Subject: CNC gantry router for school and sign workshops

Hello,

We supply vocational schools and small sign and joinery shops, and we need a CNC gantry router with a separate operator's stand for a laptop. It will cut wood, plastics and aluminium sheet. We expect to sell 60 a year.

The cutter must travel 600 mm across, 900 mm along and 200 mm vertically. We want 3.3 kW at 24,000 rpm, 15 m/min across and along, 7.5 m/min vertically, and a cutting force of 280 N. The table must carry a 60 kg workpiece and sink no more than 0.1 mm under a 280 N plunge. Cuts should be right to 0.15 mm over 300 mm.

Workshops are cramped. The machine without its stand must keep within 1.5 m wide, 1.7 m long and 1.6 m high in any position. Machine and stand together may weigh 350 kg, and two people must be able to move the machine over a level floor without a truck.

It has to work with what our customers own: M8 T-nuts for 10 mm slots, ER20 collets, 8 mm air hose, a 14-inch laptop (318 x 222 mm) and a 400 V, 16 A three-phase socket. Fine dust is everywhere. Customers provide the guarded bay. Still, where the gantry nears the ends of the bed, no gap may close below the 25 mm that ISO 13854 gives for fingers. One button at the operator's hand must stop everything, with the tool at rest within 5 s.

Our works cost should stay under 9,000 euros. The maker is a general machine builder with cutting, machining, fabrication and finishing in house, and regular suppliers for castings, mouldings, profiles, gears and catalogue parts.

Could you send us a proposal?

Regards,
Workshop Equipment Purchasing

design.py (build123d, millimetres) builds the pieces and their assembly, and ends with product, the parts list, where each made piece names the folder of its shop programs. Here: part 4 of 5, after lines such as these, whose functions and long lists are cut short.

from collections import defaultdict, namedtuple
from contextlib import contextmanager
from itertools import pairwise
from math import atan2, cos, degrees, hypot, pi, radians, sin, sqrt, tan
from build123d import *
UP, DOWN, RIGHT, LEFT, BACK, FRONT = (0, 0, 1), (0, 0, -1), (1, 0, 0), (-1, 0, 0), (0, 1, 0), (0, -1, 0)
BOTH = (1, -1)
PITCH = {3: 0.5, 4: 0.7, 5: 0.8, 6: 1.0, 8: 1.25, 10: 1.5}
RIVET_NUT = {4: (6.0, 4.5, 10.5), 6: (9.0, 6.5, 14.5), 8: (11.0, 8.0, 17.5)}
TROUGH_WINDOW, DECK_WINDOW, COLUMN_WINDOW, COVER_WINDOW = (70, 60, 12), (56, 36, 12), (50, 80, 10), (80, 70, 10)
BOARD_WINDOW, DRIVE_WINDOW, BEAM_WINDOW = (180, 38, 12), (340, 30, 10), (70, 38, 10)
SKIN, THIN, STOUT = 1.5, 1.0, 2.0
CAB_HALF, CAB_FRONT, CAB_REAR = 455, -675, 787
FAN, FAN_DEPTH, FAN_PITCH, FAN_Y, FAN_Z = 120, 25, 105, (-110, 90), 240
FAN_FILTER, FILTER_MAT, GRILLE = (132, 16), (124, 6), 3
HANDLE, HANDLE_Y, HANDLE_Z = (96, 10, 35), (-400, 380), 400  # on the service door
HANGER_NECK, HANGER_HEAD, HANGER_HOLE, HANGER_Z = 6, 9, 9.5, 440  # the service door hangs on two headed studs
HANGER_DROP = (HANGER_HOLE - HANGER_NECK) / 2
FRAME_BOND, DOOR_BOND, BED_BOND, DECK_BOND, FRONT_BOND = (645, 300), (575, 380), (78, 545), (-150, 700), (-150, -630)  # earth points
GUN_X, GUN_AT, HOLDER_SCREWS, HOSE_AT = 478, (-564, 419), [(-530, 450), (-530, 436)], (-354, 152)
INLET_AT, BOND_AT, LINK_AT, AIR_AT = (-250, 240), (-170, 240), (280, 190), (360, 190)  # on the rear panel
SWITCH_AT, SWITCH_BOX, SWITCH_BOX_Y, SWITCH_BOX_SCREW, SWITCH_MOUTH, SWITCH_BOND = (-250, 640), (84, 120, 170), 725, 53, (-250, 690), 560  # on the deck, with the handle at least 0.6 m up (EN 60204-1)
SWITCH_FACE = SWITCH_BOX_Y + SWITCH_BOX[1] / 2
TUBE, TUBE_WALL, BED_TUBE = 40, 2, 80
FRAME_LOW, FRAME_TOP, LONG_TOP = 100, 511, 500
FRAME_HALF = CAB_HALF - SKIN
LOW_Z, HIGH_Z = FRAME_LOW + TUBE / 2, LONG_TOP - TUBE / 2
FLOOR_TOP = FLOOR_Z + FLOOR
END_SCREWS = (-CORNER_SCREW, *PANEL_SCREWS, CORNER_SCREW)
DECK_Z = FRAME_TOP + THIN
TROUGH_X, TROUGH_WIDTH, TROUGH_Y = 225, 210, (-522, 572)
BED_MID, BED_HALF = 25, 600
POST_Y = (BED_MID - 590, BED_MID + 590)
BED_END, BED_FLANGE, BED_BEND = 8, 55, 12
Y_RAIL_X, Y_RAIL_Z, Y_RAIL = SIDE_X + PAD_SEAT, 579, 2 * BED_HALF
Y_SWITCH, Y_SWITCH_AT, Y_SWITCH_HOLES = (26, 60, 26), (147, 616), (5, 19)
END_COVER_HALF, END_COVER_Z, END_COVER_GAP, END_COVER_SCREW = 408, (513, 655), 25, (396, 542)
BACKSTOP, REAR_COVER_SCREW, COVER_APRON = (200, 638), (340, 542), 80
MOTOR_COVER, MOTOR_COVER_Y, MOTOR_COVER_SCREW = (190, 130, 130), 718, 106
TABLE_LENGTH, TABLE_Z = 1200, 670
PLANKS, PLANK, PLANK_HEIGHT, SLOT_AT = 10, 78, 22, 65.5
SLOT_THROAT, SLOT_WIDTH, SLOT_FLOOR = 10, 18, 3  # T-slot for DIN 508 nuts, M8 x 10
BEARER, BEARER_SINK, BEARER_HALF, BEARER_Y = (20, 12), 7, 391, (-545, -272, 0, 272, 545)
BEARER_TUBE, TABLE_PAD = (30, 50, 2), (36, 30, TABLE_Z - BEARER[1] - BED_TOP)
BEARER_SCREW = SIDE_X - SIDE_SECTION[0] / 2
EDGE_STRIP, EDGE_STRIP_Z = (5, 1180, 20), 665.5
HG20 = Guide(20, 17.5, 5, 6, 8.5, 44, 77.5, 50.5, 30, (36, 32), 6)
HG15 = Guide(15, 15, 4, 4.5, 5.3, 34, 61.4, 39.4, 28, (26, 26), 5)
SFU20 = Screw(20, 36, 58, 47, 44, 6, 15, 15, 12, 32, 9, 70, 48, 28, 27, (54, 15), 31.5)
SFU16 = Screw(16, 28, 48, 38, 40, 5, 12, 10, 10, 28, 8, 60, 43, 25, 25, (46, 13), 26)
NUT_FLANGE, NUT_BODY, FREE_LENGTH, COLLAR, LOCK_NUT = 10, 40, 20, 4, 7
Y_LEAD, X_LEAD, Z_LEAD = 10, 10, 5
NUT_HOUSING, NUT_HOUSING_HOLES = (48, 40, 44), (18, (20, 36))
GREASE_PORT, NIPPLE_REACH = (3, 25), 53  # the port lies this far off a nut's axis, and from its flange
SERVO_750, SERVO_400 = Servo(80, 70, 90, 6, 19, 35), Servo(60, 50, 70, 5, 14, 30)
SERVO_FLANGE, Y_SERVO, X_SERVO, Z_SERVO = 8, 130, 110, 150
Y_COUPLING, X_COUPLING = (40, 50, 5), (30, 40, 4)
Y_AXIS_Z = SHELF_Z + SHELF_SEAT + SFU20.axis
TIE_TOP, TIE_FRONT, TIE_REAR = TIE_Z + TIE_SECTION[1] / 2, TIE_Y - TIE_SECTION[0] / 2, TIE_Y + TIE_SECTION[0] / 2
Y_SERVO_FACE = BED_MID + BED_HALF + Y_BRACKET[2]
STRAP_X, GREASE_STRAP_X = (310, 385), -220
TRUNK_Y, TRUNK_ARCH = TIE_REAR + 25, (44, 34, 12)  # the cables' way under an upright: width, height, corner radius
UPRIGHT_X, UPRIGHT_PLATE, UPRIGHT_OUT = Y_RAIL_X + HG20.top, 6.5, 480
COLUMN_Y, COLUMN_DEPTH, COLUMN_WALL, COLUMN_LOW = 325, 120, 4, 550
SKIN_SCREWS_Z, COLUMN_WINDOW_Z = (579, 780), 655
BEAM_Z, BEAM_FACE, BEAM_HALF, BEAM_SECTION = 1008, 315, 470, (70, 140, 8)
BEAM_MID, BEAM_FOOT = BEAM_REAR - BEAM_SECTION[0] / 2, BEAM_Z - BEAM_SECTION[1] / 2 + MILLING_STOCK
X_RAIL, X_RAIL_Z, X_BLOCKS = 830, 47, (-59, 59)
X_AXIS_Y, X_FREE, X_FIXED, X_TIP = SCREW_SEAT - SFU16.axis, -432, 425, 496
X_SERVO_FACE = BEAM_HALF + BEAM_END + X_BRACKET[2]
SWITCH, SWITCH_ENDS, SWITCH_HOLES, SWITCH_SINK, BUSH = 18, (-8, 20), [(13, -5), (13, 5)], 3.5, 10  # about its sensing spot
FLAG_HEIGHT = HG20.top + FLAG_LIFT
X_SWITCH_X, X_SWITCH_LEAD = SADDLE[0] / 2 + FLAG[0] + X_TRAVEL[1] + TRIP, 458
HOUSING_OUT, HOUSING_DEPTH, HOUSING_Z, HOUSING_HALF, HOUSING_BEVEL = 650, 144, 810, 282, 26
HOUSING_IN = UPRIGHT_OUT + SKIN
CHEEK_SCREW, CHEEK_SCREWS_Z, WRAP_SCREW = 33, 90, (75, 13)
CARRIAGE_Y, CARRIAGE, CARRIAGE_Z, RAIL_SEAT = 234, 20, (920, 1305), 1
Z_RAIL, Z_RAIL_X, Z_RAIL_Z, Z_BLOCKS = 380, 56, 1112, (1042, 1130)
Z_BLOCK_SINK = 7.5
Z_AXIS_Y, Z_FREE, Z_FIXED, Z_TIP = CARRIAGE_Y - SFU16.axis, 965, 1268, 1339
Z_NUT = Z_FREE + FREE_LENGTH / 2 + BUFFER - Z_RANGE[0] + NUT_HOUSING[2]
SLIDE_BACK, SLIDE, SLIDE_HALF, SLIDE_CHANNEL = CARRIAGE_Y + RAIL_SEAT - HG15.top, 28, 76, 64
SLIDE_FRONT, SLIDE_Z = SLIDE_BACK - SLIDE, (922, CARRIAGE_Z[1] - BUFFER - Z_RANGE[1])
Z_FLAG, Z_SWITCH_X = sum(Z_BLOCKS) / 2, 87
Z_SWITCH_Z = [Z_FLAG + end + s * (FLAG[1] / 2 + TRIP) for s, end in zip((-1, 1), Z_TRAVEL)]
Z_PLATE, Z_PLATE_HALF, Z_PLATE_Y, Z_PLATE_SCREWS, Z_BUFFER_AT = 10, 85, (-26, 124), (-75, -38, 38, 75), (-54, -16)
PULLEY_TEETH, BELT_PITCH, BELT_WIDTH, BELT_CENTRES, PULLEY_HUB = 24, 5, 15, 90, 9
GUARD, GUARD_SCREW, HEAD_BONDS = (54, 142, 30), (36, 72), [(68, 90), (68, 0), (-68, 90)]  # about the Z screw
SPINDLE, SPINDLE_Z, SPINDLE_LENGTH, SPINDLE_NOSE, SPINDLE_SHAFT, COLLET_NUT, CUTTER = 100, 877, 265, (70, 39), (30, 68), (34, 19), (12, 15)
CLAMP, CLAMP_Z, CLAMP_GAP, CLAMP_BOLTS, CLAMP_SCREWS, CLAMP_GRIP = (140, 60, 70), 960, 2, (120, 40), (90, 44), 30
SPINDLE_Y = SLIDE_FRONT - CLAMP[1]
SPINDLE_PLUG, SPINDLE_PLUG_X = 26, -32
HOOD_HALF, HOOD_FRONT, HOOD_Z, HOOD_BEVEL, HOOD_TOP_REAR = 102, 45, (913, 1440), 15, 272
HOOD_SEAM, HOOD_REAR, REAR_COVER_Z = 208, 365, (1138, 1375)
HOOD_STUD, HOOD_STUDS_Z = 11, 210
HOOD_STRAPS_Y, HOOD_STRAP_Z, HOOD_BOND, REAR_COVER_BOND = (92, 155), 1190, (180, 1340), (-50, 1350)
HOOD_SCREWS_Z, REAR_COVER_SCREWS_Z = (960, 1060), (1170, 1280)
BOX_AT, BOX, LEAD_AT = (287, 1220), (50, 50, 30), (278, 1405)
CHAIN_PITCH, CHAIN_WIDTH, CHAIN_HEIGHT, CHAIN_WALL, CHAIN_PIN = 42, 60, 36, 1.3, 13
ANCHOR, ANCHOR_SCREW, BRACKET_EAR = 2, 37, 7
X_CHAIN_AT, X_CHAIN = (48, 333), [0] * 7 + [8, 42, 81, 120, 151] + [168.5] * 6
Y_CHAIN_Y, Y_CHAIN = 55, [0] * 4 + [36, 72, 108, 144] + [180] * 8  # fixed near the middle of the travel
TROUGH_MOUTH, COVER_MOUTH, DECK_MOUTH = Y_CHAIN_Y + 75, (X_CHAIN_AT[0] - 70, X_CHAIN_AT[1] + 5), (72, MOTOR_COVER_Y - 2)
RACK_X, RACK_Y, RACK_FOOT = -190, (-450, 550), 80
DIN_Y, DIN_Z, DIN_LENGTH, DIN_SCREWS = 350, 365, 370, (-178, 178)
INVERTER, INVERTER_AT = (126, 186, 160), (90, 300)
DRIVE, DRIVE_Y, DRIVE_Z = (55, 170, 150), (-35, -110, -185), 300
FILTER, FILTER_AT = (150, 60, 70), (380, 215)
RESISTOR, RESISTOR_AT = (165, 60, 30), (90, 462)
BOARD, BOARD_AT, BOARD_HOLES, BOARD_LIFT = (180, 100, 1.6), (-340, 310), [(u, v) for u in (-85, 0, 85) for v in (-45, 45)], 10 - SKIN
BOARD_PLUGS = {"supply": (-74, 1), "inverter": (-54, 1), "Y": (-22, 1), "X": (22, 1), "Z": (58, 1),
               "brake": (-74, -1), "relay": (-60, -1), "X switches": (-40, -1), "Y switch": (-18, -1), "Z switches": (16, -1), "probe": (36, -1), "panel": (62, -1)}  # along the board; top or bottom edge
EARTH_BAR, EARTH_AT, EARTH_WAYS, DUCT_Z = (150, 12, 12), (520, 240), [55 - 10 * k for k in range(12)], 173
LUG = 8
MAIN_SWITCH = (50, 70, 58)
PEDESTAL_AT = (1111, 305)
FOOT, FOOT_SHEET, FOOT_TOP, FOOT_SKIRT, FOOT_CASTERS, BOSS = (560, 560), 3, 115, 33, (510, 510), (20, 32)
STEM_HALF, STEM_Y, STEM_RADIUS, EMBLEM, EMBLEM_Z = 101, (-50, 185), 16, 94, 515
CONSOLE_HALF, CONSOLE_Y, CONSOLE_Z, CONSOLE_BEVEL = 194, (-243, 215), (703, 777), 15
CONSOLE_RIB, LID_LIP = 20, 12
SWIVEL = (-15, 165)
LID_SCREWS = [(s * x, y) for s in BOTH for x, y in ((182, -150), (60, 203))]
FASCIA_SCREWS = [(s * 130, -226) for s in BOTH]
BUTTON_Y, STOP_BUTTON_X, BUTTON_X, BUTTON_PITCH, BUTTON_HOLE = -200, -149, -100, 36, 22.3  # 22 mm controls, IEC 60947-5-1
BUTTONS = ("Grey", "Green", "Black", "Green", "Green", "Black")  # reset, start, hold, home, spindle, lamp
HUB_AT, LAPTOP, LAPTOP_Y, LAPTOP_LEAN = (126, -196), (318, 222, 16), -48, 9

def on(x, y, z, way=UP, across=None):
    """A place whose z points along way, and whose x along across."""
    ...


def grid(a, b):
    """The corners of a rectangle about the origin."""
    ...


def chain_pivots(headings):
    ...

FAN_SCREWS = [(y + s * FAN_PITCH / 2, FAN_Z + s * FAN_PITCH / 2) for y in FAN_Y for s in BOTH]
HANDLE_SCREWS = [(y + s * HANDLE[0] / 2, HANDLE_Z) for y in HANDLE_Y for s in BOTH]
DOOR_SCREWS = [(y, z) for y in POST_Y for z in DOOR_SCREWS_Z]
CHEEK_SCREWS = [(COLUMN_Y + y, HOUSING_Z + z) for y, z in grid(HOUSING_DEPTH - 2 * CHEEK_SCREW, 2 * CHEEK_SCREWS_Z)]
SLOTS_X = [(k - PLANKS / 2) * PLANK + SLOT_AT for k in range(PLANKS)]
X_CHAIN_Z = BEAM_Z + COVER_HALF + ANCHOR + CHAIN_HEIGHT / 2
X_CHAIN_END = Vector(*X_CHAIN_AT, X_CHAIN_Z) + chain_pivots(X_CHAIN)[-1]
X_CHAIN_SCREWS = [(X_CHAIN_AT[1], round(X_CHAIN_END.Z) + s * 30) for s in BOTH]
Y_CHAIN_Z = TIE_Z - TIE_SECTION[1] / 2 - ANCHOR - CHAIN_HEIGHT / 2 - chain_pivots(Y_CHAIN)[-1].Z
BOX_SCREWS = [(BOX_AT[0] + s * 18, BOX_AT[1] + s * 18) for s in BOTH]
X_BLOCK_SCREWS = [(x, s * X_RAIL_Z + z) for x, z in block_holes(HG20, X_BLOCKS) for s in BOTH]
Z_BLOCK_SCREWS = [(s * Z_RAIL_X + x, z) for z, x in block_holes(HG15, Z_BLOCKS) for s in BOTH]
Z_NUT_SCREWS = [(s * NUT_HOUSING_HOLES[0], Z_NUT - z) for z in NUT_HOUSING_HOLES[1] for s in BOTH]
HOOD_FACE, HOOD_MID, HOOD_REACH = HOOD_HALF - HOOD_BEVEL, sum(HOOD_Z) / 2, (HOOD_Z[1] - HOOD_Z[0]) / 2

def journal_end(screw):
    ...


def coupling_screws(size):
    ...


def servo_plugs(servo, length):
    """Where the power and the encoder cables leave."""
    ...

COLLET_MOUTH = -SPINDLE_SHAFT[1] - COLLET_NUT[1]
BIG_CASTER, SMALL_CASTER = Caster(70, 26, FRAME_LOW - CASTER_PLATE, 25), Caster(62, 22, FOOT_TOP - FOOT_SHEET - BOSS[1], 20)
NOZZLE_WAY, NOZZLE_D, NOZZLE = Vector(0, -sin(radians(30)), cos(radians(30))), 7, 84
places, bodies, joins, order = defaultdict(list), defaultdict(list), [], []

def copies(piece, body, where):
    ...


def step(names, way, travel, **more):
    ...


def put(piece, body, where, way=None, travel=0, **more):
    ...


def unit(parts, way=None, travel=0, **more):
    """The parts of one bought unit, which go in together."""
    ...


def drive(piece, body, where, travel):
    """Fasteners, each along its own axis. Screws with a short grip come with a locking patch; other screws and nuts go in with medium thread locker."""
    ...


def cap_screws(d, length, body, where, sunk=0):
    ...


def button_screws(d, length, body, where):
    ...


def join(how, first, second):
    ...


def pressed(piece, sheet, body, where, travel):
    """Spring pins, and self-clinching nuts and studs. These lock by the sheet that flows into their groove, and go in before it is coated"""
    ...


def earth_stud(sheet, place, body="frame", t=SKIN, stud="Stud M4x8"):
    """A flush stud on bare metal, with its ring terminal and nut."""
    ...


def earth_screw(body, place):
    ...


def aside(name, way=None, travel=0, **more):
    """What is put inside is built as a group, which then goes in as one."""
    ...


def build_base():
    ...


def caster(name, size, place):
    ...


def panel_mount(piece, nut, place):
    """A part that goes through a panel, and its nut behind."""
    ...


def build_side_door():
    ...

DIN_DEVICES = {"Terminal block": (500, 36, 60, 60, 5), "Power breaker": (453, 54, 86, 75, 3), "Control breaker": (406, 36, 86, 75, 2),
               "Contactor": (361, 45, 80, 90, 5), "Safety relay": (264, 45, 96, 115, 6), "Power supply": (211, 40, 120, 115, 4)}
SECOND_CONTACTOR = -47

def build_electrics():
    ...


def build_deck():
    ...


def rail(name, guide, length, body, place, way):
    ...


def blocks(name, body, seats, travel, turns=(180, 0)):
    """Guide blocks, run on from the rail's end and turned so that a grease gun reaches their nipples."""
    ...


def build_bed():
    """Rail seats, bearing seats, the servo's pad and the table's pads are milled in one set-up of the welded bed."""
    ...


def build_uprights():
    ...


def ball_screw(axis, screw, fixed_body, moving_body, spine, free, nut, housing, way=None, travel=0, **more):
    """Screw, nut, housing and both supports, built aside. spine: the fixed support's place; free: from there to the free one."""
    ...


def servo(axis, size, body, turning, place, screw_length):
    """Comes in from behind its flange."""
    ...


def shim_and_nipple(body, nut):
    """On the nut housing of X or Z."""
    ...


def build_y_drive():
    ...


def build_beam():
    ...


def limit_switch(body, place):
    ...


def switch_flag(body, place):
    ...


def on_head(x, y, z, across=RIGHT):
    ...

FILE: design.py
def build_head():
    put("Carriage plate", "carriage", [on_head(0, CARRIAGE_Y + CARRIAGE, BEAM_Z)], FRONT, 30)
    cap_screws(5, 50, "carriage", [on_head(x, CARRIAGE_Y + 6.5, BEAM_Z + z) for x, z in X_BLOCK_SCREWS], 7)
    for s in BOTH:
        rail("Z rail", HG15, Z_RAIL, "carriage", on_head(s * Z_RAIL_X, CARRIAGE_Y + RAIL_SEAT, Z_RAIL_Z, UP), FRONT)
        blocks("Z guide block", "slide", [on_head(s * Z_RAIL_X, CARRIAGE_Y + RAIL_SEAT, z, UP) for z in Z_BLOCKS], 320)
    nut, spine = on(0, Z_AXIS_Y, Z_NUT, UP, RIGHT), on(0, Z_AXIS_Y, Z_FIXED, UP, LEFT)
    ball_screw("Z", SFU16, "carriage", "slide", spine, Z_FREE - Z_FIXED, nut, "Nut housing", FRONT, 70)
    drive("Buffer", "slide", [nut * on(SFU16.circle / 2, 0, -NUT_HOUSING[2], DOWN)], 12)
    shim_and_nipple("slide", nut)
    for z in Z_SWITCH_Z:
        limit_switch("carriage", on_head(Z_SWITCH_X, CARRIAGE_Y, z, UP))

    clamp = Pos(0, SPINDLE_Y, CLAMP_Z)
    with aside("slide", FRONT, 60):
        slide = put("Z slide", "slide", [on_head(0, SLIDE_BACK, CLAMP_Z)])
        pressed("Spring pin 6x12", slide, "slide", [on_head(0, SLIDE_FRONT + 7, CLAMP_Z)], 20)
        put("Spindle clamp", "slide", [clamp], FRONT, 20)
        cap_screws(8, 35, "slide", [on(x, SLIDE_BACK - 9, CLAMP_Z + z, BACK) for x, z in grid(*CLAMP_SCREWS)], 9)
    cap_screws(4, 25, "slide", [on_head(x, SLIDE_FRONT + Z_BLOCK_SINK, z) for x, z in Z_BLOCK_SCREWS], 8)
    cap_screws(5, 20, "slide", [on_head(x, SLIDE_FRONT, z) for x, z in Z_NUT_SCREWS])
    switch_flag("slide", on_head(SLIDE_HALF, CARRIAGE_Y - FLAG_HEIGHT, Z_FLAG))
    nose = Pos(0, SPINDLE_Y, SPINDLE_Z)
    body, rotor = unit([("Spindle", "slide", nose), ("Spindle rotor", "spindle", nose)], FRONT, 120)
    join("clamp", put("Clamp cap", "slide", [clamp * Rot(0, 0, 180)], FRONT, 70) + ["Spindle clamp-1"], [body])
    cap_screws(8, 50, "slide", [on_head(x, SPINDLE_Y - CLAMP_GAP / 2 - CLAMP_GRIP, CLAMP_Z + z) for x, z in grid(*CLAMP_BOLTS)], 30)
    collet = put("Collet", "spindle", [nose], DOWN, 40)
    put("Collet nut", "spindle", [nose * Pos(0, 0, COLLET_MOUTH)], DOWN, 30)
    join("clamp", put("Cutter", "spindle", [nose * Pos(0, 0, COLLET_MOUTH)], DOWN, 40), collet)  # the nut drives the slit collet into its taper

    deck, motor = CARRIAGE_Z[1], on(0, Z_AXIS_Y + BELT_CENTRES, CARRIAGE_Z[1], UP, RIGHT)
    with aside("Z motor", UP, 220):
        put("Z motor plate", "carriage", [Pos(0, Z_AXIS_Y, deck)])
        servo("Z", SERVO_400, "carriage", "Z motor", motor, 16)
        drive("Buffer", "carriage", [on(Z_BUFFER_AT[0], Z_AXIS_Y + Z_BUFFER_AT[1], deck, DOWN)], 12)
    cap_screws(6, 20, "carriage", [on(x, CARRIAGE_Y + CARRIAGE / 2, deck + Z_PLATE) for x in Z_PLATE_SCREWS])
    top = Pos(0, Z_AXIS_Y, deck + Z_PLATE)
    pulleys = (("Screw pulley", "Z screw", spine * Pos(0, 0, deck + Z_PLATE + 1 - Z_FIXED), SFU16.seat), ("Motor pulley", "Z motor", motor * Pos(0, 0, Z_PLATE + 1), SERVO_400.shaft))
    with aside("belt drive", UP, 35):
        step([copies(piece, turning, [seat])[0] for piece, turning, seat, _ in pulleys], None, 0)
        put("Belt", "carriage", [top * on(0, BELT_CENTRES / 2, PULLEY_HUB + 1.5, UP, BACK)], in_place="wound")  # an endless belt, laid round both pulleys by hand
    for _, turning, seat, bore in pulleys:
        drive("Set screw M4x8", turning, [seat * on(bore / 2 - 1 + 8, 0, 4, RIGHT)], 14)
    put("Belt guard", "carriage", [top], UP, 35)
    button_screws(4, 8, "carriage", [top * Pos(s * GUARD_SCREW[0], GUARD_SCREW[1], THIN) for s in BOTH])
    for bond in HEAD_BONDS:
        earth_screw("carriage", top * Pos(*bond))


def build_hood():
    face = lambda x, z: on(x, HOOD_FRONT, HOOD_MID + z, BACK)
    with aside("hood", FRONT, 260):
        front = put("Hood front", "carriage", [Pos(0, HOOD_FRONT, HOOD_MID)])
        studs = grid(2 * (HOOD_FACE - HOOD_STUD), 2 * HOOD_STUDS_Z)
        pressed("Front stud M4x8", front, "carriage", [face(x, z) for x, z in studs], -12)
        put("Hood corner", "carriage", [Pos(s * HOOD_HALF, HOOD_FRONT, HOOD_MID) * Rot(0, 90 - 90 * s, 0) for s in BOTH], BACK, 260)
        drive("Nut M4", "carriage", [face(x, z) * Pos(0, 0, 2 * SKIN) for x, z in studs], 8)
        for s, side in zip(BOTH, ("right", "left")):
            spots = [on(s * HOOD_HALF, HOOD_FRONT + HOOD_BEVEL + HOOD_STUD, HOOD_MID + k * HOOD_STUDS_Z, (-s, 0, 0)) for k in BOTH]
            with aside(f"hood side {side}", (s, 0, 0), 30):
                sheet = put(f"Hood side {side}", "carriage", [Pos(s * HOOD_HALF, HOOD_FRONT, HOOD_MID)])
                pressed("Stud M4x8", sheet, "carriage", spots, -12)
                if s > 0:
                    earth_stud(sheet, on(HOOD_HALF, *HOOD_BOND, LEFT), "carriage")
                    straps = [on(HOOD_HALF, y, HOOD_STRAP_Z, LEFT, UP) for y in HOOD_STRAPS_Y]
                    pressed("Stud M4x8", sheet, "carriage", straps, -12)
                    drive("Strap mount", "carriage", [strap * Pos(0, 0, SKIN) for strap in straps], 10)
                    drive("Nut M4", "carriage", [strap * Pos(0, 0, SKIN + 2) for strap in straps], 10)
            drive("Nut M4", "carriage", [spot * Pos(0, 0, 2 * SKIN) for spot in spots], 8)
    edge, side = CARRIAGE_Y + CARRIAGE / 2, HOOD_HALF + SKIN
    button_screws(4, 8, "carriage", [on(s * HOOD_HALF, edge, z, (s, 0, 0)) for s in BOTH for z in HOOD_SCREWS_Z])
    drive("Blanking plug", "carriage", [on(-HOOD_HALF, Z_AXIS_Y + GREASE_PORT[0], Z_NUT - GREASE_PORT[1], LEFT)], 10)
    with aside("head rear cover", BACK, 180):
        cover = put("Head rear cover", "carriage", [Pos(0, HOOD_REAR, REAR_COVER_Z[0])])
        pressed("Clinch nut M4", cover, "carriage", [on(HOOD_HALF, y, z, LEFT) for y, z in X_CHAIN_SCREWS + BOX_SCREWS], 10)
        earth_stud(cover, on(REAR_COVER_BOND[0], HOOD_REAR, REAR_COVER_BOND[1], FRONT), "carriage")
        put("Grommet", "carriage", [on(side, *LEAD_AT, RIGHT)], RIGHT, 10)
    button_screws(4, 10, "carriage", [on(s * side, edge, z, (s, 0, 0)) for s in BOTH for z in REAR_COVER_SCREWS_Z])
    put("Junction box", "carriage", [on(side, *BOX_AT, RIGHT, BACK)], RIGHT, 20)
    cap_screws(4, 10, "carriage", [on(side + 4, y, z, RIGHT) for y, z in BOX_SCREWS], BOX[2])
    join("clamp", put("X chain", "carriage", [Pos(*X_CHAIN_AT, X_CHAIN_Z)], RIGHT, 120), ["Chain anchor-2"])
    button_screws(4, 6, "carriage", [on(side + CHAIN_WALL, y, z, RIGHT) for y, z in X_CHAIN_SCREWS])
    put("Sensor lead", "carriage", [Pos(side + BOX[2], *BOX_AT)], RIGHT, 40)


def build_gantry_covers():
    for s, side in zip(BOTH, ("right", "left")):
        way = (s, 0, 0)
        put(f"Upright cover {side}", "gantry", [Pos(s * HOUSING_IN, COLUMN_Y, Y_RAIL_Z)], way, 200)
        button_screws(4, 6, "gantry", [on(s * HOUSING_IN, COLUMN_Y, z, way) for z in SKIN_SCREWS_Z])
        for k in BOTH:
            place = on(s * HOUSING_IN, COLUMN_Y + k * HOUSING_DEPTH / 2, HOUSING_Z, (0, -k, 0), way)
            with aside(f"cheek {side} {k}", (0, k, 0), 60):
                cheek = put("Housing cheek", "gantry", [place])
                pressed("Clinch nut M4", cheek, "gantry", [place * on(WRAP_SCREW[0], j * (HOUSING_HALF - 2 * SKIN), WRAP_SCREW[1], (0, -j, 0)) for j in BOTH], 8)
        button_screws(4, 8, "gantry", [on(s * (HOUSING_IN + SKIN), y, z, way) for y, z in CHEEK_SCREWS])
        put("Housing cover", "gantry", [Pos(s * HOUSING_IN, COLUMN_Y, HOUSING_Z) * Rot(0, 0, 90 - 90 * s)], way, 190)
        button_screws(4, 6, "gantry", [on(s * (HOUSING_IN + WRAP_SCREW[0]), COLUMN_Y + k * (HOUSING_DEPTH / 2 - WRAP_SCREW[1]), HOUSING_Z + j * HOUSING_HALF, (0, 0, j)) for k in BOTH for j in BOTH])


def build_table():
    with aside("table frame", path=[[0, 0, BEARER_TUBE[1] + 2], [0, -1250, 0]]):
        bearers = put("Table bearer", "frame", [Pos(0, y, TABLE_Z) for y in BEARER_Y])
        for bearer, y in zip(bearers, BEARER_Y):
            join("weld", put("Bearer tube", "frame", [Pos(0, y, TABLE_Z - BEARER[1] - BEARER_TUBE[1] / 2)], DOWN, 20), [bearer])  # stitch welds
        for s in BOTH:
            join("weld", put("Edge strip", "frame", [Pos(s * (BEARER_HALF + EDGE_STRIP[0] / 2), 0, EDGE_STRIP_Z)], (s, 0, 0), 20), bearers)
    cap_screws(6, 16, "frame", [on(s * BEARER_SCREW, y, TABLE_Z - BEARER_SINK) for s in BOTH for y in BEARER_Y], BEARER_SINK)
    for x in SLOTS_X:
        put("Table plank", "frame", [Pos(x - SLOT_AT, 0, TABLE_Z)], FRONT, TABLE_LENGTH + 20)
    cap_screws(5, 10, "frame", [on(x, y, TABLE_Z + SLOT_FLOOR) for x in SLOTS_X for y in BEARER_Y], PLANK_HEIGHT)


def close_cabinet():
    for s, end, screwed, leaning in ((1, "rear", [REAR_COVER_SCREW, BACKSTOP], []), (-1, "front", [END_COVER_SCREW], [BACKSTOP])):  # the front cover's top leans on its upper two spacers
        way = (0, s, 0)
        seats = [on(k * x, BED_MID + s * BED_HALF, z, way) for x, z in screwed + leaning for k in BOTH]
        drive("Hex spacer", "frame", seats, 15)
        put(f"Bed {end} cover", "frame", [Pos(0, BED_MID + s * (BED_HALF + END_COVER_GAP + SKIN), END_COVER_Z[0]) * Rot(0, 0, 90 - 90 * s)], way, 190)
        button_screws(5, 8, "frame", [seat * Pos(0, 0, END_COVER_GAP + SKIN) for seat in seats[:2 * len(screwed)]])
    put("Y motor cover", "frame", [Pos(0, MOTOR_COVER_Y, DECK_Z)], UP, 150)
    button_screws(4, 6, "frame", [on(s * MOTOR_COVER_SCREW, MOTOR_COVER_Y, DECK_Z + THIN) for s in BOTH])
    switch = on(SWITCH_AT[0], SWITCH_FACE, SWITCH_AT[1], BACK, RIGHT)
    with aside("switch box", UP, 200):
        earth_stud(put("Switch box", "frame", [Pos(SWITCH_AT[0], SWITCH_BOX_Y, DECK_Z)]), on(SWITCH_AT[0], SWITCH_FACE, SWITCH_BOND, FRONT))
        drive("Main switch", "frame", [switch], -20)
        drive("Switch handle", "frame", [switch], 20)
    button_screws(4, 6, "frame", [on(SWITCH_AT[0] + s * SWITCH_BOX_SCREW, SWITCH_BOX_Y, DECK_Z + SKIN) for s in BOTH])
    rear = lambda x, z, lift=0: on(x, CAB_REAR + lift, z, BACK, RIGHT)
    with aside("rear panel", BACK, 70):
        earth_stud(put("Rear panel", "frame", [Pos(0, CAB_REAR, 0)]), on(BOND_AT[0], CAB_REAR, BOND_AT[1], FRONT))
        put("Mains inlet", "frame", [rear(*INLET_AT)], BACK, 40)
        corners = [(INLET_AT[0] + u, INLET_AT[1] + v) for u, v in grid(60, 60)]
        cap_screws(4, 12, "frame", [rear(x, z, 5) for x, z in corners])
        drive("Nut M4", "frame", [on(x, CAB_REAR - SKIN, z, FRONT) for x, z in corners], 10)
        panel_mount("Gland", "Gland nut", rear(*LINK_AT))
        panel_mount("Air fitting", "Air fitting nut", rear(*AIR_AT))
    button_screws(4, 12, "frame", [rear(x, z) for x in END_SCREWS for z in (LOW_Z, FRAME_TOP - TUBE / 2)])
    drive("Hanging stud", "frame", [on(-FRAME_HALF, y, HANGER_Z, LEFT) for y in POST_Y], 15)
    with aside("service door", path=[[0, 0, HANGER_DROP], [-60, 0, 0]]):
        earth_stud(put("Service door", "frame", [Pos(-CAB_HALF, 0, 0)]), on(-CAB_HALF, *DOOR_BOND, RIGHT))
        put("Door handle", "frame", [on(-CAB_HALF, y, HANDLE_Z, LEFT, FRONT) for y in HANDLE_Y], LEFT, 20)
        button_screws(4, 8, "frame", [on(-FRAME_HALF, y, z, RIGHT) for y, z in HANDLE_SCREWS])
        for y in FAN_Y:
            place, depth = on(-CAB_HALF, y, FAN_Z, LEFT, FRONT), FAN_FILTER[1]
            unit([("Fan filter", "frame", place), ("Filter mat", "frame", place * Pos(0, 0, depth - FILTER_MAT[1])), ("Filter grille", "frame", place * Pos(0, 0, depth))], LEFT, 20)
        put("Fan", "frame", [on(-FRAME_HALF, y, FAN_Z, RIGHT, BACK) for y in FAN_Y], RIGHT, 50)
        cap_screws(4, 35, "frame", [on(FAN_DEPTH - FRAME_HALF, y, z, RIGHT) for y, z in FAN_SCREWS])
    button_screws(4, 12, "frame", [on(-CAB_HALF, y, z, LEFT) for y, z in DOOR_SCREWS])
    with aside("blow gun", RIGHT, 50):
        put("Blow gun", "frame", [Pos(GUN_X, *GUN_AT)])
        join("clamp", drive("Gun nozzle", "frame", [on(GUN_X, *GUN_AT, NOZZLE_WAY)], 15), ["Gun holder-1"])


def build_pedestal():
    here = Pos(*PEDESTAL_AT, 0)
    lid = CONSOLE_Z[1]
    with aside("pedestal", RIGHT, 300):
        foot = put("Pedestal foot", "frame", [here * Pos(0, 0, FOOT_TOP)])
        feet = [here * Pos(x, y, SMALL_CASTER.height) for x, y in grid(*FOOT_CASTERS)]
        join("weld", put("Caster boss", "frame", feet, DOWN, 40), foot)
        column = put("Column front", "frame", [here * Pos(0, 0, FOOT_TOP)], UP, 30) + put("Column back", "frame", [here * Pos(0, 0, FOOT_TOP)], UP, 620)
        console = put("Console body", "frame", [here * Pos(0, 0, CONSOLE_Z[0])], UP, 30)
        join("weld", column[:1], column[1:])
        join("weld", column, foot + console)
        join("weld", put("Console rib", "frame", [here * Pos(0, STEM_Y[0], CONSOLE_Z[0] + SKIN + CONSOLE_RIB / 2)], FRONT, 220), console)  # stitch welds
        pressed("Clinch nut M4", console, "frame", [here * on(x, y, lid - 2 * SKIN, DOWN) for x, y in LID_SCREWS] + [here * on(x, y, CONSOLE_Z[0] + SKIN) for x, y in FASCIA_SCREWS], 8)
        for place in feet:
            caster("Small caster", SMALL_CASTER, place * Rot(0, 0, SWIVEL[place.position.Y > PEDESTAL_AT[1]]))
        drive("Gland", "frame", [here * on(0, sum(STEM_Y) / 2, FOOT_TOP - FOOT_SHEET, DOWN)], 20)
        drive("Gland nut", "frame", [here * on(0, sum(STEM_Y) / 2, FOOT_TOP)], 700)
        window = here * on(0, STEM_Y[0], EMBLEM_Z, FRONT)
        with aside("emblem", FRONT, 30):
            disc = put("Emblem disc", "frame", [window])
            join("glue", put("Emblem lamp", "frame", [window * Rot(180, 0, 0)], BACK, 20), disc)
        join("glue", disc, column[:1])
        with aside("console lid", FRONT, 480):
            cover = put("Console lid", "frame", [here * Pos(0, 0, lid - SKIN)])
            panel_mount("Stop button", "Button nut", here * Pos(STOP_BUTTON_X, BUTTON_Y, lid))
            for k, colour in enumerate(BUTTONS):
                panel_mount(f"{colour} button", "Button nut", here * Pos(BUTTON_X + k * BUTTON_PITCH, BUTTON_Y, lid))
            join("glue", put("USB hub", "frame", [here * Pos(*HUB_AT, lid)], UP, 20), cover)  # adhesive pad
        put("Console fascia", "frame", [here * Pos(0, CONSOLE_Y[0], CONSOLE_Z[0])], FRONT, 40)
        button_screws(4, 6, "frame", [here * on(x, y, lid) for x, y in LID_SCREWS] + [here * on(x, y, CONSOLE_Z[0] - SKIN, DOWN) for x, y in FASCIA_SCREWS])
        base = here * Pos(0, LAPTOP_Y, lid)
        screen = base * Pos(0, LAPTOP[1] / 2 - 0.5, LAPTOP[2] + 3.9) * Rot(90 - LAPTOP_LEAN, 0, 0)
        laptop = unit([("Laptop base", "frame", base), ("Laptop keys", "frame", base * Pos(0, 38, LAPTOP[2] - 1)), ("Laptop lid", "frame", screen), ("Laptop screen", "frame", screen)], UP, 60)
        join("rests", laptop[:1], cover)


def build():
    build_base()
    build_side_door()
    build_electrics()
    build_deck()
    build_bed()
    build_uprights()
    build_y_drive()
    build_beam()
    build_head()
    build_hood()
    build_gantry_covers()
    build_table()
    close_cabinet()
    build_pedestal()


def placed(piece, shape):
    return [place * shape for place in places[piece]]


# ---------------------------------------------------------------- materials, finishes and catalogue entries

GREY, GREEN, WHITE, BARE = "#3c3d3f paint", "#a9c913 paint", "#e6e6e6 paint", "anodised aluminium"
MADE = {
    ("mild steel S235", GREY): ["Long tube", "End tube", "Floor tube", "Post", "Bed tube", "Caster plate", "Panel lug", "Upright plate right", "Upright plate left", "Upright column", "Upright cap",
                                "Beam", "Beam end", "Caster boss", "Console rib"],
    ("mild steel S235", WHITE): ["Bed side right", "Bed side left", "Bed end", "Bed rear end", "Bearing shelf", "Front shelf", "Y motor bracket", "Rail pad", "Table pad", "Y dog"],
    ("mild steel S235", GREEN): ["Table bearer", "Bearer tube", "Edge strip"],
    ("steel DC01", GREY): ["Side panel right", "Side panel left", "Side door", "Service door", "Vent plate", "Rear panel", "Switch box", "Deck", "Chain trough", "Trough end", "Y motor cover",
                           "Upright cover right", "Upright cover left", "Beam top cover", "Beam bottom cover", "Housing cheek", "Hood side right", "Hood side left",
                           "Head rear cover", "Pedestal foot", "Column front", "Column back", "Console body", "Console lid"],
    ("steel DC01", WHITE): ["Front panel", "Bed front cover", "Bed rear cover", "Housing cover", "Hood front"],
    ("steel DC01", GREEN): ["Front corner right", "Front corner left", "Rear corner", "Hood corner", "Console fascia"],
    ("galvanised steel DX51D", "zinc steel"): ["Floor", "Electrical plate", "Switch flag", "Belt guard"],
    ("stainless steel 304", "stainless steel"): ["Y nut shim", "Nut shim"],
    ("aluminium 6061-T6", BARE): ["Y nut housing", "Nut housing", "X motor bracket", "Z motor plate", "Stop block", "Saddle", "Carriage plate",
                                  "Z slide", "Spindle clamp", "Clamp cap"],
    ("aluminium 6061-T6", "black anodised aluminium"): ["Cross tie"],
    ("aluminium 6063-T6", BARE): ["Table plank"],
    ("acrylic", "#b4dc1e plastic"): ["Emblem disc"],
    ("FR4", "green"): ["Motion board"],
}
STANDARDS = {"Cap screw": "ISO4762", "Button screw": "ISO7380", "Bright screw": "ISO7380", "Set screw": "ISO4026", "Nut": "ISO4032",
             "Clinch nut": "CLINCH", "Stud": "STUD", "Corner stud": "STUD", "Front stud": "STUD", "Standoff": "STANDOFF"}
# Button heads, and the cap screws of the planks and the casters, clamp too short a grip to keep a preload; their polyamide patch still holds after they have been out
LOCKED, LOCK = ("Button screw", "Bright screw", "Cap screw M5x10", "Cap screw M6x10"), " with thread lock patch to DIN 267-28"
FINISHES = {"Stud": GREY, "Corner stud": GREEN, "Front stud": WHITE, **dict.fromkeys(("Cap screw", "Button screw", "Set screw"), "blackened steel")}  # flush studs are coated with their sheet


def thread(male, d, start, end, pitch=None):
    """From start to end, each a point or a height on the piece's axis."""
    start, end = (list(p) if isinstance(p, tuple) else [0, 0, p] for p in (start, end))
    return {"male": male, "d": d, "pitch": pitch or PITCH[d], "from": start, "to": end}


def bought(name, grams, material="steel", finish=None, threads=(), **more):
    return {"bought": name, "grams": grams, "material": material, "finish": finish or material, **({"threads": list(threads)} if threads else {}), **more}


def plastic(name, grams, colour="black", threads=(), **more):
    return bought(name, grams, "PA6", f"{colour} plastic", threads, **more)


def rubber(name, grams):
    return bought(name, grams, "rubber", "black rubber")

def catalogue():
    guide = {20: "profile rail linear guide HGH20CA", 15: "profile rail linear guide HGH15CA"}
    entries = {
        "Y rail": bought(guide[20], 2650), "X rail": bought(guide[20], 1830), "Z rail": bought(guide[15], 550),
        "Belt": bought("toothed belt HTD 300-5M-15", 18, "rubber", "black rubber"),
        "Buffer": bought("polyurethane buffer 15 x 15, 90 Shore A, 300 N/mm, with M5 stud", 6, "TPU", "black rubber", [thread(True, 5, 0, -8)]),
        "Hanging stud": bought("shoulder screw M4, shoulder 6 x 2, head 9", 3, finish="zinc steel", threads=[thread(True, 4, 0, -10)]),
        "Door handle": bought("bow handle, 96 between its M4 threads", 35, "aluminium", "black paint", [thread(False, 4, (s * HANDLE[0] / 2, 0, 0), (s * HANDLE[0] / 2, 0, 10)) for s in BOTH]),
        "Nipple extension": bought("grease nipple DIN 71412 on an extension, M6 x 1", 14, finish="zinc steel", threads=[thread(True, 6, 0, -6)]),
        "Grease union": bought("push-in union M6 x 1 for a 4 mm grease line", 7, "brass", threads=[thread(True, 6, 0, -6)]),
        "Grease block": bought("grease nipple block with a push-in port for a 4 mm line", 18, "aluminium"),
        "Hex spacer": bought("hexagon spacer M5 x 25, male and female", 9, threads=[thread(True, 5, 0, -BED_END), thread(False, 5, END_COVER_GAP, END_COVER_GAP - 10)]),
        "Limit switch": plastic("inductive proximity switch 18 x 18 x 28, top sensing, 5 mm range, 24 V", 30),
        "Y switch": plastic("inductive block proximity switch, flush, 4 mm range, 24 V", 90, "#3c3d3f", [thread(False, 4, (0, y, 0), (-9, y, 0)) for y in Y_SWITCH_HOLES]),
        "Spindle": bought(SPINDLE_UNIT, 6200, "stainless steel 304"),
        "Spindle rotor": bought(SPINDLE_UNIT, 2600, threads=[thread(True, 25, COLLET_MOUTH + 7, 12 - SPINDLE_SHAFT[1], 1.5)]),
        "Collet": bought("collet ER20, 12 mm, DIN 6499", 30, "spring steel", "steel"),
        "Collet nut": bought("collet nut ER20, M25 x 1.5", 55, finish="blackened steel", threads=[thread(False, 25, COLLET_NUT[1], 5, 1.5)]),
        "Cutter": bought("round-nose router bit 12 mm, carbide-tipped", 35),
        "X chain": plastic("drag chain 36 x 60 outside, pitch 42", 650, flexible=True), "Y chain": plastic("drag chain 36 x 60 outside, pitch 42, R68", 610, flexible=True),
        "Chain anchor": bought("clip-on end bracket for the drag chain", 65, finish="blackened steel"),
        "Chain bracket": bought("clip-on end bracket for the drag chain, tapped M4", 90, finish="blackened steel",
                                threads=[thread(False, 4, (0, s * ANCHOR_SCREW, 0), (0, s * ANCHOR_SCREW, BRACKET_EAR)) for s in BOTH]),
        "Bellows": bought("flat bellows way cover, 139 wide", 70, "fabric", "black fabric"),
        "Inverter": plastic("frequency inverter 400 V 4 kW 9 A, 0 to 400 Hz, with brake chopper", 2400, "dark grey"),
        "Braking resistor": bought("braking resistor 150 ohm, 200 W, aluminium-clad", 450, "aluminium"),
        "Earth bar": bought("earth bar, twelve screw terminals", 140, "brass"),
        "Servo drive 750 W": plastic("AC servo drive 230 V 750 W, 4.8 A, 14 A peak", 1000, "dark grey"),
        "Servo drive 400 W": plastic("AC servo drive 230 V 400 W, 2.8 A, 8.4 A peak", 900, "dark grey"),
        "Mains filter": bought("mains filter 400 V 16 A, three phases and neutral", 800, finish="zinc steel"),
        "DIN rail": bought("top-hat rail 35 x 7.5, EN 60715", 100, finish="zinc steel"),
        "Terminal block": plastic("terminal block, five poles, 400 V 24 A", 70, "grey"),
        "Power breaker": plastic("circuit breaker C16, three poles", 340, "light grey"),
        "Control breaker": plastic("circuit breaker C6, two poles", 220, "light grey"),
        "Contactor": plastic("contactor 400 V 18 A, four poles and a mirror contact, coil 24 V 4 W", 360, "grey"),
        "Safety relay": plastic("two-channel safety relay 24 V 4 W, monitored reset, three instant and two delayed contacts", 370, "yellow"),
        "Power supply": bought("DIN rail power supply 230 V to 24 V 5 A, fused", 600, "aluminium"),
        "Earth tag": bought("earth ring terminal M4", 0.5, "copper"),
        "Fan": plastic("axial fan 120 mm, 24 V 3 W", 160),
        "Fan filter": plastic(FILTER_UNIT, 70, threads=[thread(False, 4, (x, y, 0), (x, y, FAN_FILTER[1] - FILTER_MAT[1])) for x, y in grid(FAN_PITCH, FAN_PITCH)]),
        "Filter mat": bought(FILTER_UNIT, 5, "felt", "white fabric"), "Filter grille": plastic(FILTER_UNIT, 25),
        "Mains inlet": plastic("appliance inlet IEC 60309, 400 V 16 A, five poles", 180, "red"),
        "Main switch": plastic("main switch 400 V 25 A, four poles", 170, "grey", [thread(True, 22, 8, 0, 1)]),
        "Switch handle": plastic("padlockable rotary handle with ring nut M22 x 1", 30, "red", [thread(False, 22, 0, 9, 1)]),
        "Stop button": plastic("emergency stop button 22 mm, two break contacts, 24 V", 50, "#d2231e", [BUTTON_THREAD]),
        "Button nut": plastic("ring nut M22 x 1", 3, threads=[thread(False, 22, 0, 5, 1)]),
        "Gland": plastic("cable gland M20 x 1.5", 12, threads=[thread(True, 20, 0, -10, 1.5)]),
        "Gland nut": plastic("lock nut M20 x 1.5", 3, threads=[thread(False, 20, 0, 5, 1.5)]),
        "Air fitting": bought("bulkhead push-in union M14 x 1, 8 mm hose", 25, "brass", "blackened steel", [thread(True, 14, 0, -14, 1)]),
        "Air fitting nut": bought("lock nut M14 x 1", 3, "brass", threads=[thread(False, 14, 0, 4, 1)]),
        "Grommet": rubber("grommet for a 12 mm hole", 1), "Beam grommet": rubber("grommet for a 10 mm hole in a 5 mm wall", 1), "Blanking plug": rubber("blind grommet for a 16 mm hole", 2),
        "Trough seal": rubber("split cable entry seal, 70 x 60", 35), "Arch edge": rubber("edge protection channel for 6.5 mm plate, 100 long", 4),
        "Strap mount": plastic("screw mount for cable straps", 1),
        "Junction box": plastic("sensor junction box M12, 24 V", 55, threads=[thread(True, 12, BOX[2], BOX[2] + 10, 1)]),
        "Sensor lead": plastic("lead with M12 plug and coupler, for a tool length sensor", 110, threads=[thread(False, 12, 0, (10, 0, 0), 1)]),
        "Emblem lamp": plastic("LED module 24 V 2 W", 25, "white"),
        "USB hub": bought("USB hub 5 V", 30, "aluminium"),
        "Laptop base": bought(LAPTOP_UNIT, 950, "aluminium"), "Laptop keys": plastic(LAPTOP_UNIT, 80),
        "Laptop lid": bought(LAPTOP_UNIT, 280, "aluminium"), "Laptop screen": plastic(LAPTOP_UNIT, 160),
        "Blow gun": plastic("blow gun G1/4, 10 bar", 110, "#12301e", [thread(False, NOZZLE_D, 0, tuple(NOZZLE_WAY * -8), 1)]),
        "Gun nozzle": bought("nozzle with safety tip for the blow gun, M7", 20, finish="chrome", threads=[thread(True, NOZZLE_D, 0, -8, 1)]),
        "Gun holder": bought("spring clip for a 7 mm nozzle", 35, "stainless spring steel 301", "grey paint", flexible=True),
    }
    for colour in set(BUTTONS):
        entries[f"{colour} button"] = plastic(f"push button 22 mm, {colour.lower()}, 24 V", 25, {"Green": "#1e6428", "Grey": "#606264"}.get(colour, "black"), [BUTTON_THREAD])
    for axis, g, grams in (("Y", HG20, 300), ("X", HG20, 300), ("Z", HG15, 180)):
        entries[f"{axis} guide block"] = bought(guide[g.width], grams, threads=[thread(False, g.screw, (x, y, g.top), (x, y, g.top - g.thread)) for x, y in grid(*g.holes)])
    for d, (_, plain, length) in RIVET_NUT.items():
        entries[f"Rivet nut M{d}"] = bought(f"blind rivet nut M{d}, flush head", d * d / 12, finish="zinc steel", threads=[thread(False, d, -plain, -length)])
    for length in (12, 20):
        entries[f"Spring pin 6x{length}"] = bought(f"slotted spring pin ISO 8752 6 x {length}, 6.5 across when free", length / 7, "spring steel", "blackened steel")
    for name, (length, width, _) in {"Deck": DECK_WINDOW, "Column": COLUMN_WINDOW, "Cover": COVER_WINDOW, "Board": BOARD_WINDOW, "Drive": DRIVE_WINDOW, "Beam": BEAM_WINDOW}.items():
        entries[f"{name} window edge"] = rubber(f"edge protection channel, {2 * (length + width)} long", (length + width) // 25)
    for axis, screw, lead, grams in (("Y", SFU20, Y_LEAD, (2450, 320)), ("X", SFU16, X_LEAD, (1300, 190)), ("Z", SFU16, Z_LEAD, (480, 190))):
        name = f"ball screw SFU{screw.d}{lead:02}, C7, with its nut, greased through its body, for {axis}"
        entries[f"{axis} ball screw"] = bought(name, grams[0], threads=[thread(True, screw.journal, screw.fixed_length + COLLAR, journal_end(screw), 1)])
        entries[f"{axis} ball nut"] = bought(name, grams[1])
    for screw, grams in ((SFU20, (500, 380)), (SFU16, (350, 280))):
        fixed, free = f"fixed-side bearing unit BK{screw.journal}", f"floating-side bearing unit BF{screw.journal}"
        entries |= {f"Fixed support {screw.d}": bought(fixed, grams[0], finish="blackened steel"), f"Fixed bearing {screw.d}": bought(fixed, 50),
                    f"Free support {screw.d}": bought(free, grams[1], finish="blackened steel"), f"Free bearing {screw.d}": bought(free, screw.free - 1),
                    f"Lock nut {screw.d}": bought(f"shaft lock nut M{screw.journal} x 1", 15, threads=[thread(False, screw.journal, 0, LOCK_NUT, 1)]),
                    f"Circlip {screw.d}": bought(f"circlip DIN 471 {screw.free} x 1", screw.free / 16, "spring steel", "blackened steel", flexible=True)}
    for axis, name, grams in (("Y", "750 W, 2.4 N m, flange 80", (1900, 600)), ("X", "400 W, 1.27 N m, flange 60", (950, 350)), ("Z", "400 W, 1.27 N m, flange 60, with 24 V brake", (1400, 400))):
        name = f"AC servo motor 230 V {name}, 17-bit encoder"
        entries |= {f"{axis} servo": bought(name, grams[0], "aluminium", "black paint"), f"{axis} servo rotor": bought(name, grams[1])}
    for axis, (d, length, bolt), grams in (("Y", Y_COUPLING, 140), ("X", X_COUPLING, 60)):
        hubs = [thread(False, bolt, tuple(seat.position - (0, 4.75, 0)), tuple(seat.position - (0, 4 + 0.35 * d, 0))) for seat in coupling_screws((d, length, bolt))]
        entries[f"{axis} coupling"] = bought(f"jaw coupling D{d} L{length} with clamping hubs", grams, "aluminium", threads=hubs)
    for piece, bore in (("Screw pulley", SFU16.seat), ("Motor pulley", SERVO_400.shaft)):
        entries[piece] = bought(f"timing pulley HTD 5M, 24 teeth, bore {bore}", 60, "aluminium", threads=[thread(False, 4, (14, 0, 4), (bore / 2, 0, 4))])
    for piece, name, grams, stem in (("Caster", "braked swivel caster 70 mm, 250 kg", 360, ()), ("Small caster", "braked swivel caster 62 mm, M10 stem", 170, [thread(True, 10, 0, 16)])):
        entries |= {f"{piece} fork": bought(name, grams, finish="#222324 paint", threads=stem), f"{piece} hub": plastic(name, 40, "#a9c913"), f"{piece} tyre": plastic(name, 40, "#1e1f20")}
    for (material, finish), names in MADE.items():
        entries |= {name: {"folder": name.lower().replace(" ", "_"), "material": material, "finish": finish} for name in names}
    for piece in places:
        kind, _, size = piece.rpartition(" ")
        if piece not in entries:
            entries[piece] = {"bought": f"{STANDARDS[kind]} {size}" + (LOCK if piece.startswith(LOCKED) else ""), "finish": FINISHES.get(kind, "zinc steel")}
    return entries


SPINDLE_UNIT, LAPTOP_UNIT = "air-cooled spindle motor 400 V 3.3 kW, 24000 rpm, 100 mm, ER20", "laptop 14 inch, 20 V 65 W"
FILTER_UNIT = "fan filter 120 mm, with a mat behind a clip-on grille"
PEDESTAL = ("Pedestal foot", "Caster boss", "Small caster fork", "Small caster hub", "Small caster tyre", "Column front", "Column back", "Console body", "Console rib")
BUTTON_THREAD = thread(True, 22, 0, -14, 1)


TRUNK_Z, RISER_X, HOUSING_RISER, BEAM_RUN_Z, HEAD_DROP = 532.5, 445, 545, 1020, (70, 340)

EARTH = "green and yellow"

# Diameter, and place in the bundle that runs through the chains; all are chain cables, the spindle's rated for a radius of 6.8 diameters
LANES = {"X power": (7, -11, -8), "spindle": (9, -1, -8), "Z power": (8, 10, -8), "X encoder": (6, -11, 1), "Z encoder": (6, -3, 1), "probe": (6, 5, 1), "lower switch": (4, 12, 1),
         "right switch": (4, -12.5, 7.5), "left switch": (4, -7.5, 7.5), "upper switch": (4, -2.5, 7.5), "brake": (4, 2.5, 7.5), "earth": (4, 7.5, 7.5), "Y switch": (4, 12.5, 7.5)}


def via(body, *corners):
    return [(body, Vector(corner)) for corner in corners]


def cable(d, corners, colour="black"):
    """Straight from corner to corner, with bends of 3.2 diameters' radius; of 7 where the turn is gentle, as it is where a cable flexes."""
    ways = [(b - a).normalized() for (_, a), (_, b) in pairwise(corners)]
    legs = [(b - a).length for (_, a), (_, b) in pairwise(corners)]
    backs = [0] + [(7 if a.get_angle(b) < 46 else 3.2) * d * tan(radians(a.get_angle(b) / 2)) for a, b in pairwise(ways)] + [0]
    through = []
    for k, (way, leg) in enumerate(zip(ways, legs)):
        share = min(1, leg / (backs[k] + backs[k + 1] or leg))
        ends = [(corners[k][0], corners[k][1] + way * backs[k] * share), (corners[k + 1][0], corners[k + 1][1] - way * backs[k + 1] * share)]
        for body, point in ends:
            if not through or (point - Vector(through[-1][1])).length > 1:
                through.append([body, [round(v, 1) for v in point], [round(v, 3) for v in way]])
    return {"d": d, "finish": f"{colour} rubber", "through": through}


def alongside(corners, offset):
    """The same way, at this offset from its first leg."""
    ways = [(b - a).normalized() for (_, a), (_, b) in pairwise(corners)]
    result = [(corners[0][0], corners[0][1] + offset)]
    for (body, corner), a, b in zip(corners[1:], ways, ways[1:] + ways[-1:]):
        mitre = (a + b).normalized()
        result.append((body, corner + offset - a * (offset.dot(mitre) / a.dot(mitre))))
        offset -= mitre * 2 * offset.dot(mitre)
    return result


def trunk():
    """From under the trough through the Y chain, along the tie, up the right upright, into the beam and through the X chain; and where each stretch ends."""
    bend = [Vector(TROUGH_X, Y_CHAIN_Y - p.X, Y_CHAIN_Z + p.Z) for p in chain_pivots(Y_CHAIN)[4:9]]
    links = [Vector(*X_CHAIN_AT, X_CHAIN_Z) + p for p in chain_pivots(X_CHAIN)]
    stretches = {
        "tie": via("frame", (TROUGH_X, TROUGH_MOUTH, 300), (TROUGH_X, TROUGH_MOUTH, Y_CHAIN_Z), *bend) + via("gantry", (TROUGH_X, TRUNK_Y - 6, bend[-1].Z), (TROUGH_X + 68, TRUNK_Y, TRUNK_Z)),
        "housing": via("gantry", (RISER_X, TRUNK_Y, TRUNK_Z), (RISER_X, COLUMN_Y, COLUMN_WINDOW_Z), (HOUSING_RISER, COLUMN_Y, COLUMN_WINDOW_Z), (HOUSING_RISER, BEAM_MID + 2, 860)),
        "beam": via("gantry", (HOUSING_RISER, BEAM_MID + 2, BEAM_RUN_Z), (RISER_X + 40, BEAM_MID + 2, BEAM_RUN_Z)),
        "head": via("gantry", (COVER_MOUTH[0], BEAM_MID + 2, BEAM_RUN_Z), (COVER_MOUTH[0], BEAM_MID + 2, X_CHAIN_Z), (X_CHAIN_AT[0] - 10, X_CHAIN_AT[1], X_CHAIN_Z), *links[7:13])
        + via("carriage", links[-1])}
    corners, ends = [], {}
    for name, stretch in stretches.items():
        corners += stretch
        ends[name] = len(corners)
    return corners, ends


def terminal(device, edge, along=0, out=0):
    """A point on the top (1) or bottom (-1) of a device on the electrical plate."""
    if device in DIN_DEVICES:
        y, _, height, depth, _ = DIN_DEVICES[device]
        return Vector(RACK_X - depth / 2 - out, y + along, DIN_Z + edge * height / 2)
    (y, z), size = {"filter": (FILTER_AT, FILTER), "inverter": (INVERTER_AT, INVERTER), **{axis: ((y, DRIVE_Z), DRIVE) for axis, y in zip("YXZ", DRIVE_Y)}}[device]
    return Vector(RACK_X - 0.62 * size[2] - out, y + along, z + edge * (size[1] + 7) / 2)


def plug(name, along=0):
    u, edge = BOARD_PLUGS[name]
    return Vector(RACK_X - BOARD_LIFT - BOARD[2] - 4, BOARD_AT[0] - u + along, BOARD_AT[1] + edge * (BOARD[1] / 2 - 3))


def level(point, z):
    return Vector(point.X, point.Y, z)


def jumper(d, start, end, z):
    """Between two terminals, by way of the height z."""
    return cable(d, via("frame", start, level(start, z), level(end, z), end), "grey")


def to_gantry(name, start, leaves, *onward, before=None):
    """From a terminal through the plate's window into the trunk, which it leaves after that stretch."""
    d, u, v = LANES[name]
    corners, ends = trunk()
    lane = alongside(corners, Vector(u, v))[:ends[leaves]]
    drop = level(lane[0][1], DUCT_Z + v)
    run = (before or via("frame", start)) + via("frame", level(start, drop.Z), (drop.X - 80, start.Y, drop.Z), drop)
    last = lane[-1][1]
    return cable(d, run + lane[1:] + [(body, Vector(*(b if c is None else c for b, c in zip(last, corner)))) for body, corner in onward], EARTH if name == "earth" else "black")


def spindle_loop():
    """Strapped twice to the hood's side, the cable rises in a half circle to the spindle's plug, and rolls as the slide moves."""
    x, rise, (front, rear) = HOOD_HALF - SKIN - 7 - LANES["spindle"][0] / 2, 1250, HOOD_STRAPS_Y
    start, end = Vector(x, front, rise), Vector(SPINDLE_PLUG_X, SPINDLE_Y, rise)
    middle, r = (start + end) / 2, (start - end).length / 2
    arch = [middle + ((start - middle) * cos(a) + Vector(UP) * r * sin(a)) / cos(pi / 8) for a in (pi / 8 + k * pi / 4 for k in range(4))]
    return (via("carriage", (x, rear, 1380), (x, rear, HOOD_STRAP_Z - 45), (x, front, HOOD_STRAP_Z - 45), *arch[:2])
            + via("slide", *arch[2:], level(end, SPINDLE_Z + SPINDLE_LENGTH + SPINDLE_PLUG / 2)))


def drive_cables():
    reach = SERVO_400.flange / 2 + 14
    x_plugs = [X_SERVO_FACE - z for _, _, z in servo_plugs(SERVO_400, X_SERVO)]
    z_plugs = [CARRIAGE_Z[1] + z for _, _, z in servo_plugs(SERVO_400, Z_SERVO)]
    z_servo, (drop_x, drop_y), rear = Z_AXIS_Y + BELT_CENTRES, HEAD_DROP, COLUMN_Y + 50
    gantry, carriage = (lambda *corners, body=body: [(body, c) for c in corners] for body in ("gantry", "carriage"))
    to_x = lambda x: gantry((x, rear, 930), (x, rear, BEAM_Z), (x, X_AXIS_Y + reach, BEAM_Z))
    to_z = lambda z, x, y=0: carriage((x, None, X_CHAIN_END.Z - 4), (x, z_servo + y, z), (reach, z_servo + y, z))
    to_switch = lambda s: gantry((s * X_SWITCH_LEAD, None, BEAM_Z + X_RAIL_Z), (s * X_SWITCH_LEAD, BEAM_FACE - 9, BEAM_Z + X_RAIL_Z), (s * (X_SWITCH_X + SWITCH_ENDS[1]), BEAM_FACE - 9, BEAM_Z + X_RAIL_Z))
    lower, upper = (Vector(Z_SWITCH_X, CARRIAGE_Y - 9, z + SWITCH_ENDS[1]) for z in Z_SWITCH_Z)
    riser, corner = (UPRIGHT_X - 6, TIE_REAR + 9), (HOOD_HALF - SKIN - 2.2, CARRIAGE_Y - 5)
    relay = terminal("Safety relay", -1, -6, -14)
    result = [
        to_gantry("X power", terminal("X", -1, 12, 20), "housing", *to_x(x_plugs[0])),
        to_gantry("X encoder", terminal("X", -1, -12, -20), "housing", *to_x(x_plugs[1])),
        to_gantry("Z power", terminal("Z", -1, 12, 20), "head", *to_z(z_plugs[0], drop_x + 4, -4)),
        to_gantry("brake", Vector(relay.X, INVERTER_AT[0] - 20), "head", *to_z(z_plugs[0], drop_x - 8, 6), before=via("frame", relay, level(relay, DUCT_Z + LANES["brake"][2]))),
        to_gantry("Z encoder", terminal("Z", -1, -12, -20), "head", *to_z(z_plugs[1], drop_x + 16)),
        to_gantry("spindle", terminal("inverter", -1, 0, 10), "head", *carriage((drop_x - 10, drop_y + 8, X_CHAIN_END.Z), (drop_x - 10, drop_y, 1380)), *spindle_loop()),
        to_gantry("upper switch", plug("Z switches", 3), "head", *carriage((89, None, X_CHAIN_END.Z), (89, drop_y - 10, 1335), (89, upper.Y, 1335), upper)),
        to_gantry("lower switch", plug("Z switches", -3), "head", *carriage((94, None, X_CHAIN_END.Z), (94, drop_y - 10, 1328), (94, corner[1], 1328), (*corner, 1275), (*corner, lower.Z + 50), lower + (0, 0, 20), lower)),
        to_gantry("probe", plug("probe"), "head", *carriage((drop_x + 8, drop_y + 4, X_CHAIN_END.Z), (drop_x + 8, drop_y, 1360), (drop_x + 8, *LEAD_AT), (HOOD_HALF + 22, *LEAD_AT),
                                                            (HOOD_HALF + 16, LEAD_AT[0] - 12, 1300), (HOOD_HALF + 16, BOX_AT[0], BOX_AT[1] + 45), (HOOD_HALF + 16, BOX_AT[0], BOX_AT[1] + BOX[1] / 2))),
        to_gantry("right switch", plug("X switches", 3), "beam", *to_switch(1)),
        to_gantry("left switch", plug("X switches", -3), "beam", *gantry((-RISER_X + 40, None, None)), *to_switch(-1)),
        to_gantry("Y switch", plug("Y switch"), "tie", *gantry((STRAP_X[0] + 30, riser[1], None), (*riser, None), (*riser, Y_SWITCH_AT[1]), (riser[0], Y_SWITCH_AT[0] + Y_SWITCH[1] / 2, Y_SWITCH_AT[1]))),
    ]
    for d, along, out, (x, _, z), y in zip((8, 6), (12, -12), (20, -20), servo_plugs(SERVO_750, Y_SERVO), (MOTOR_COVER_Y - 4, MOTOR_COVER_Y + 10)):
        start, socket = terminal("Y", -1, along, out), (Y_SERVO_FACE - z, Y_AXIS_Z)
        result.append(cable(d, via("frame", start, level(start, DUCT_Z), (x + 26 + along, start.Y, DUCT_Z), (x + 26, y, DUCT_Z), (x + 26, y, DECK_Z + 10), (x + 26, *socket), (x, *socket))))
    return result


def cabinet_cables():
    inlet, switch = Vector(INLET_AT[0], CAB_REAR - 25, INLET_AT[1]), Vector(SWITCH_AT[0], SWITCH_FACE - SKIN - MAIN_SWITCH[2], SWITCH_AT[1])
    line, load = terminal("filter", 1, 55), terminal("filter", 1, -55)
    first, second = terminal("Contactor", 1, 0, 10), terminal("Contactor", -1, SECOND_CONTACTOR, 10)
    chopper, resistor = terminal("inverter", 1, 52, -35), Vector(RACK_X - RESISTOR[2] / 2, RESISTOR_AT[0] + RESISTOR[0] / 2 - 2 * LUG, RESISTOR_AT[1] - 15)
    result = [
        cable(11, via("frame", inlet, (switch.X - 12, SWITCH_MOUTH[1], inlet.Z), (switch.X - 12, SWITCH_MOUTH[1], switch.Z), switch - (12, 0, 0)), "grey"),
        cable(11, via("frame", switch + (12, 0, 0), (switch.X + 12, SWITCH_MOUTH[1], switch.Z), (switch.X + 12, SWITCH_MOUTH[1], 430), (switch.X + 12, 600, 430),
                      (line.X, 560, line.Z + 45), level(line, line.Z + 45), line), "grey"),
        jumper(9, load, terminal("Terminal block", -1, -8), load.Z + 42),
        jumper(7, terminal("Terminal block", 1, 8), terminal("Power breaker", 1), 435),
        jumper(5, terminal("Terminal block", 1, -8, -14), terminal("Control breaker", 1, 0, -20), 445),
        jumper(7, terminal("Power breaker", -1, 0, 12), terminal("Contactor", -1, 0, 10), 295),
        jumper(5, terminal("Control breaker", -1, 0, -20), terminal("Power supply", -1, 10, -35), 280),
        cable(7, via("frame", first, level(first, 435), (RACK_X - 125, first.Y, 435), (RACK_X - 125, second.Y, 295), level(second, 295), second), "grey"),
        jumper(7, terminal("Contactor", 1, SECOND_CONTACTOR + 12, 15), terminal("inverter", 1, 30, 20), 450),
        cable(6, via("frame", chopper, level(chopper, resistor.Z), (chopper.X, resistor.Y + 26, resistor.Z), resistor + (0, 26, 0), resistor), "grey"),
        *[jumper(5, terminal("Safety relay", 1, -8 * k, -35), terminal("Contactor", 1, along - 15, -25), 435 + 6 * k) for k, along in enumerate((SECOND_CONTACTOR, 0))],
        jumper(4, terminal("Safety relay", 1, -14, -10), terminal("inverter", 1, -15, -35), 440),
        jumper(4, terminal("Power supply", 1, 12, 15), terminal("Safety relay", 1, 0, 20), 440),
        jumper(4, terminal("Power supply", 1, -12), plug("supply"), 440),
        jumper(5, plug("inverter"), terminal("inverter", 1, -30, -35), 412),
    ]
    for k, axis in enumerate("YXZ"):
        result += [jumper(6, terminal("Contactor", 1, SECOND_CONTACTOR + 4 - 9 * k, -4 * k), terminal(axis, 1, 10, 25), 460 + 8 * k), jumper(6, plug(axis), terminal(axis, 1, -10, -25), 432 - 7 * k)]
    for k, y in enumerate(FAN_Y):
        start, hub, z = terminal("Power supply", -1, -10, 10 * k), FAN_DEPTH / 2 - FRAME_HALF, FLOOR_TOP + 6 + 5 * k
        result.append(cable(4, via("frame", start, level(start, z), (hub + 90, 330, z), (hub + 50, y + 30, z), (hub, y + 30, z), (hub, y + 30, FAN_Z - FAN / 2))))  # with slack to set the door aside
    for k, start in enumerate((plug("brake"), plug("relay"))):
        end, z = terminal("Safety relay", -1, 6, -35 + 8 * k), DUCT_Z + 26
        result.append(cable(4, via("frame", start, level(start, z + 35), (end.X, start.Y, z), level(end, z), end), "grey"))
    return result
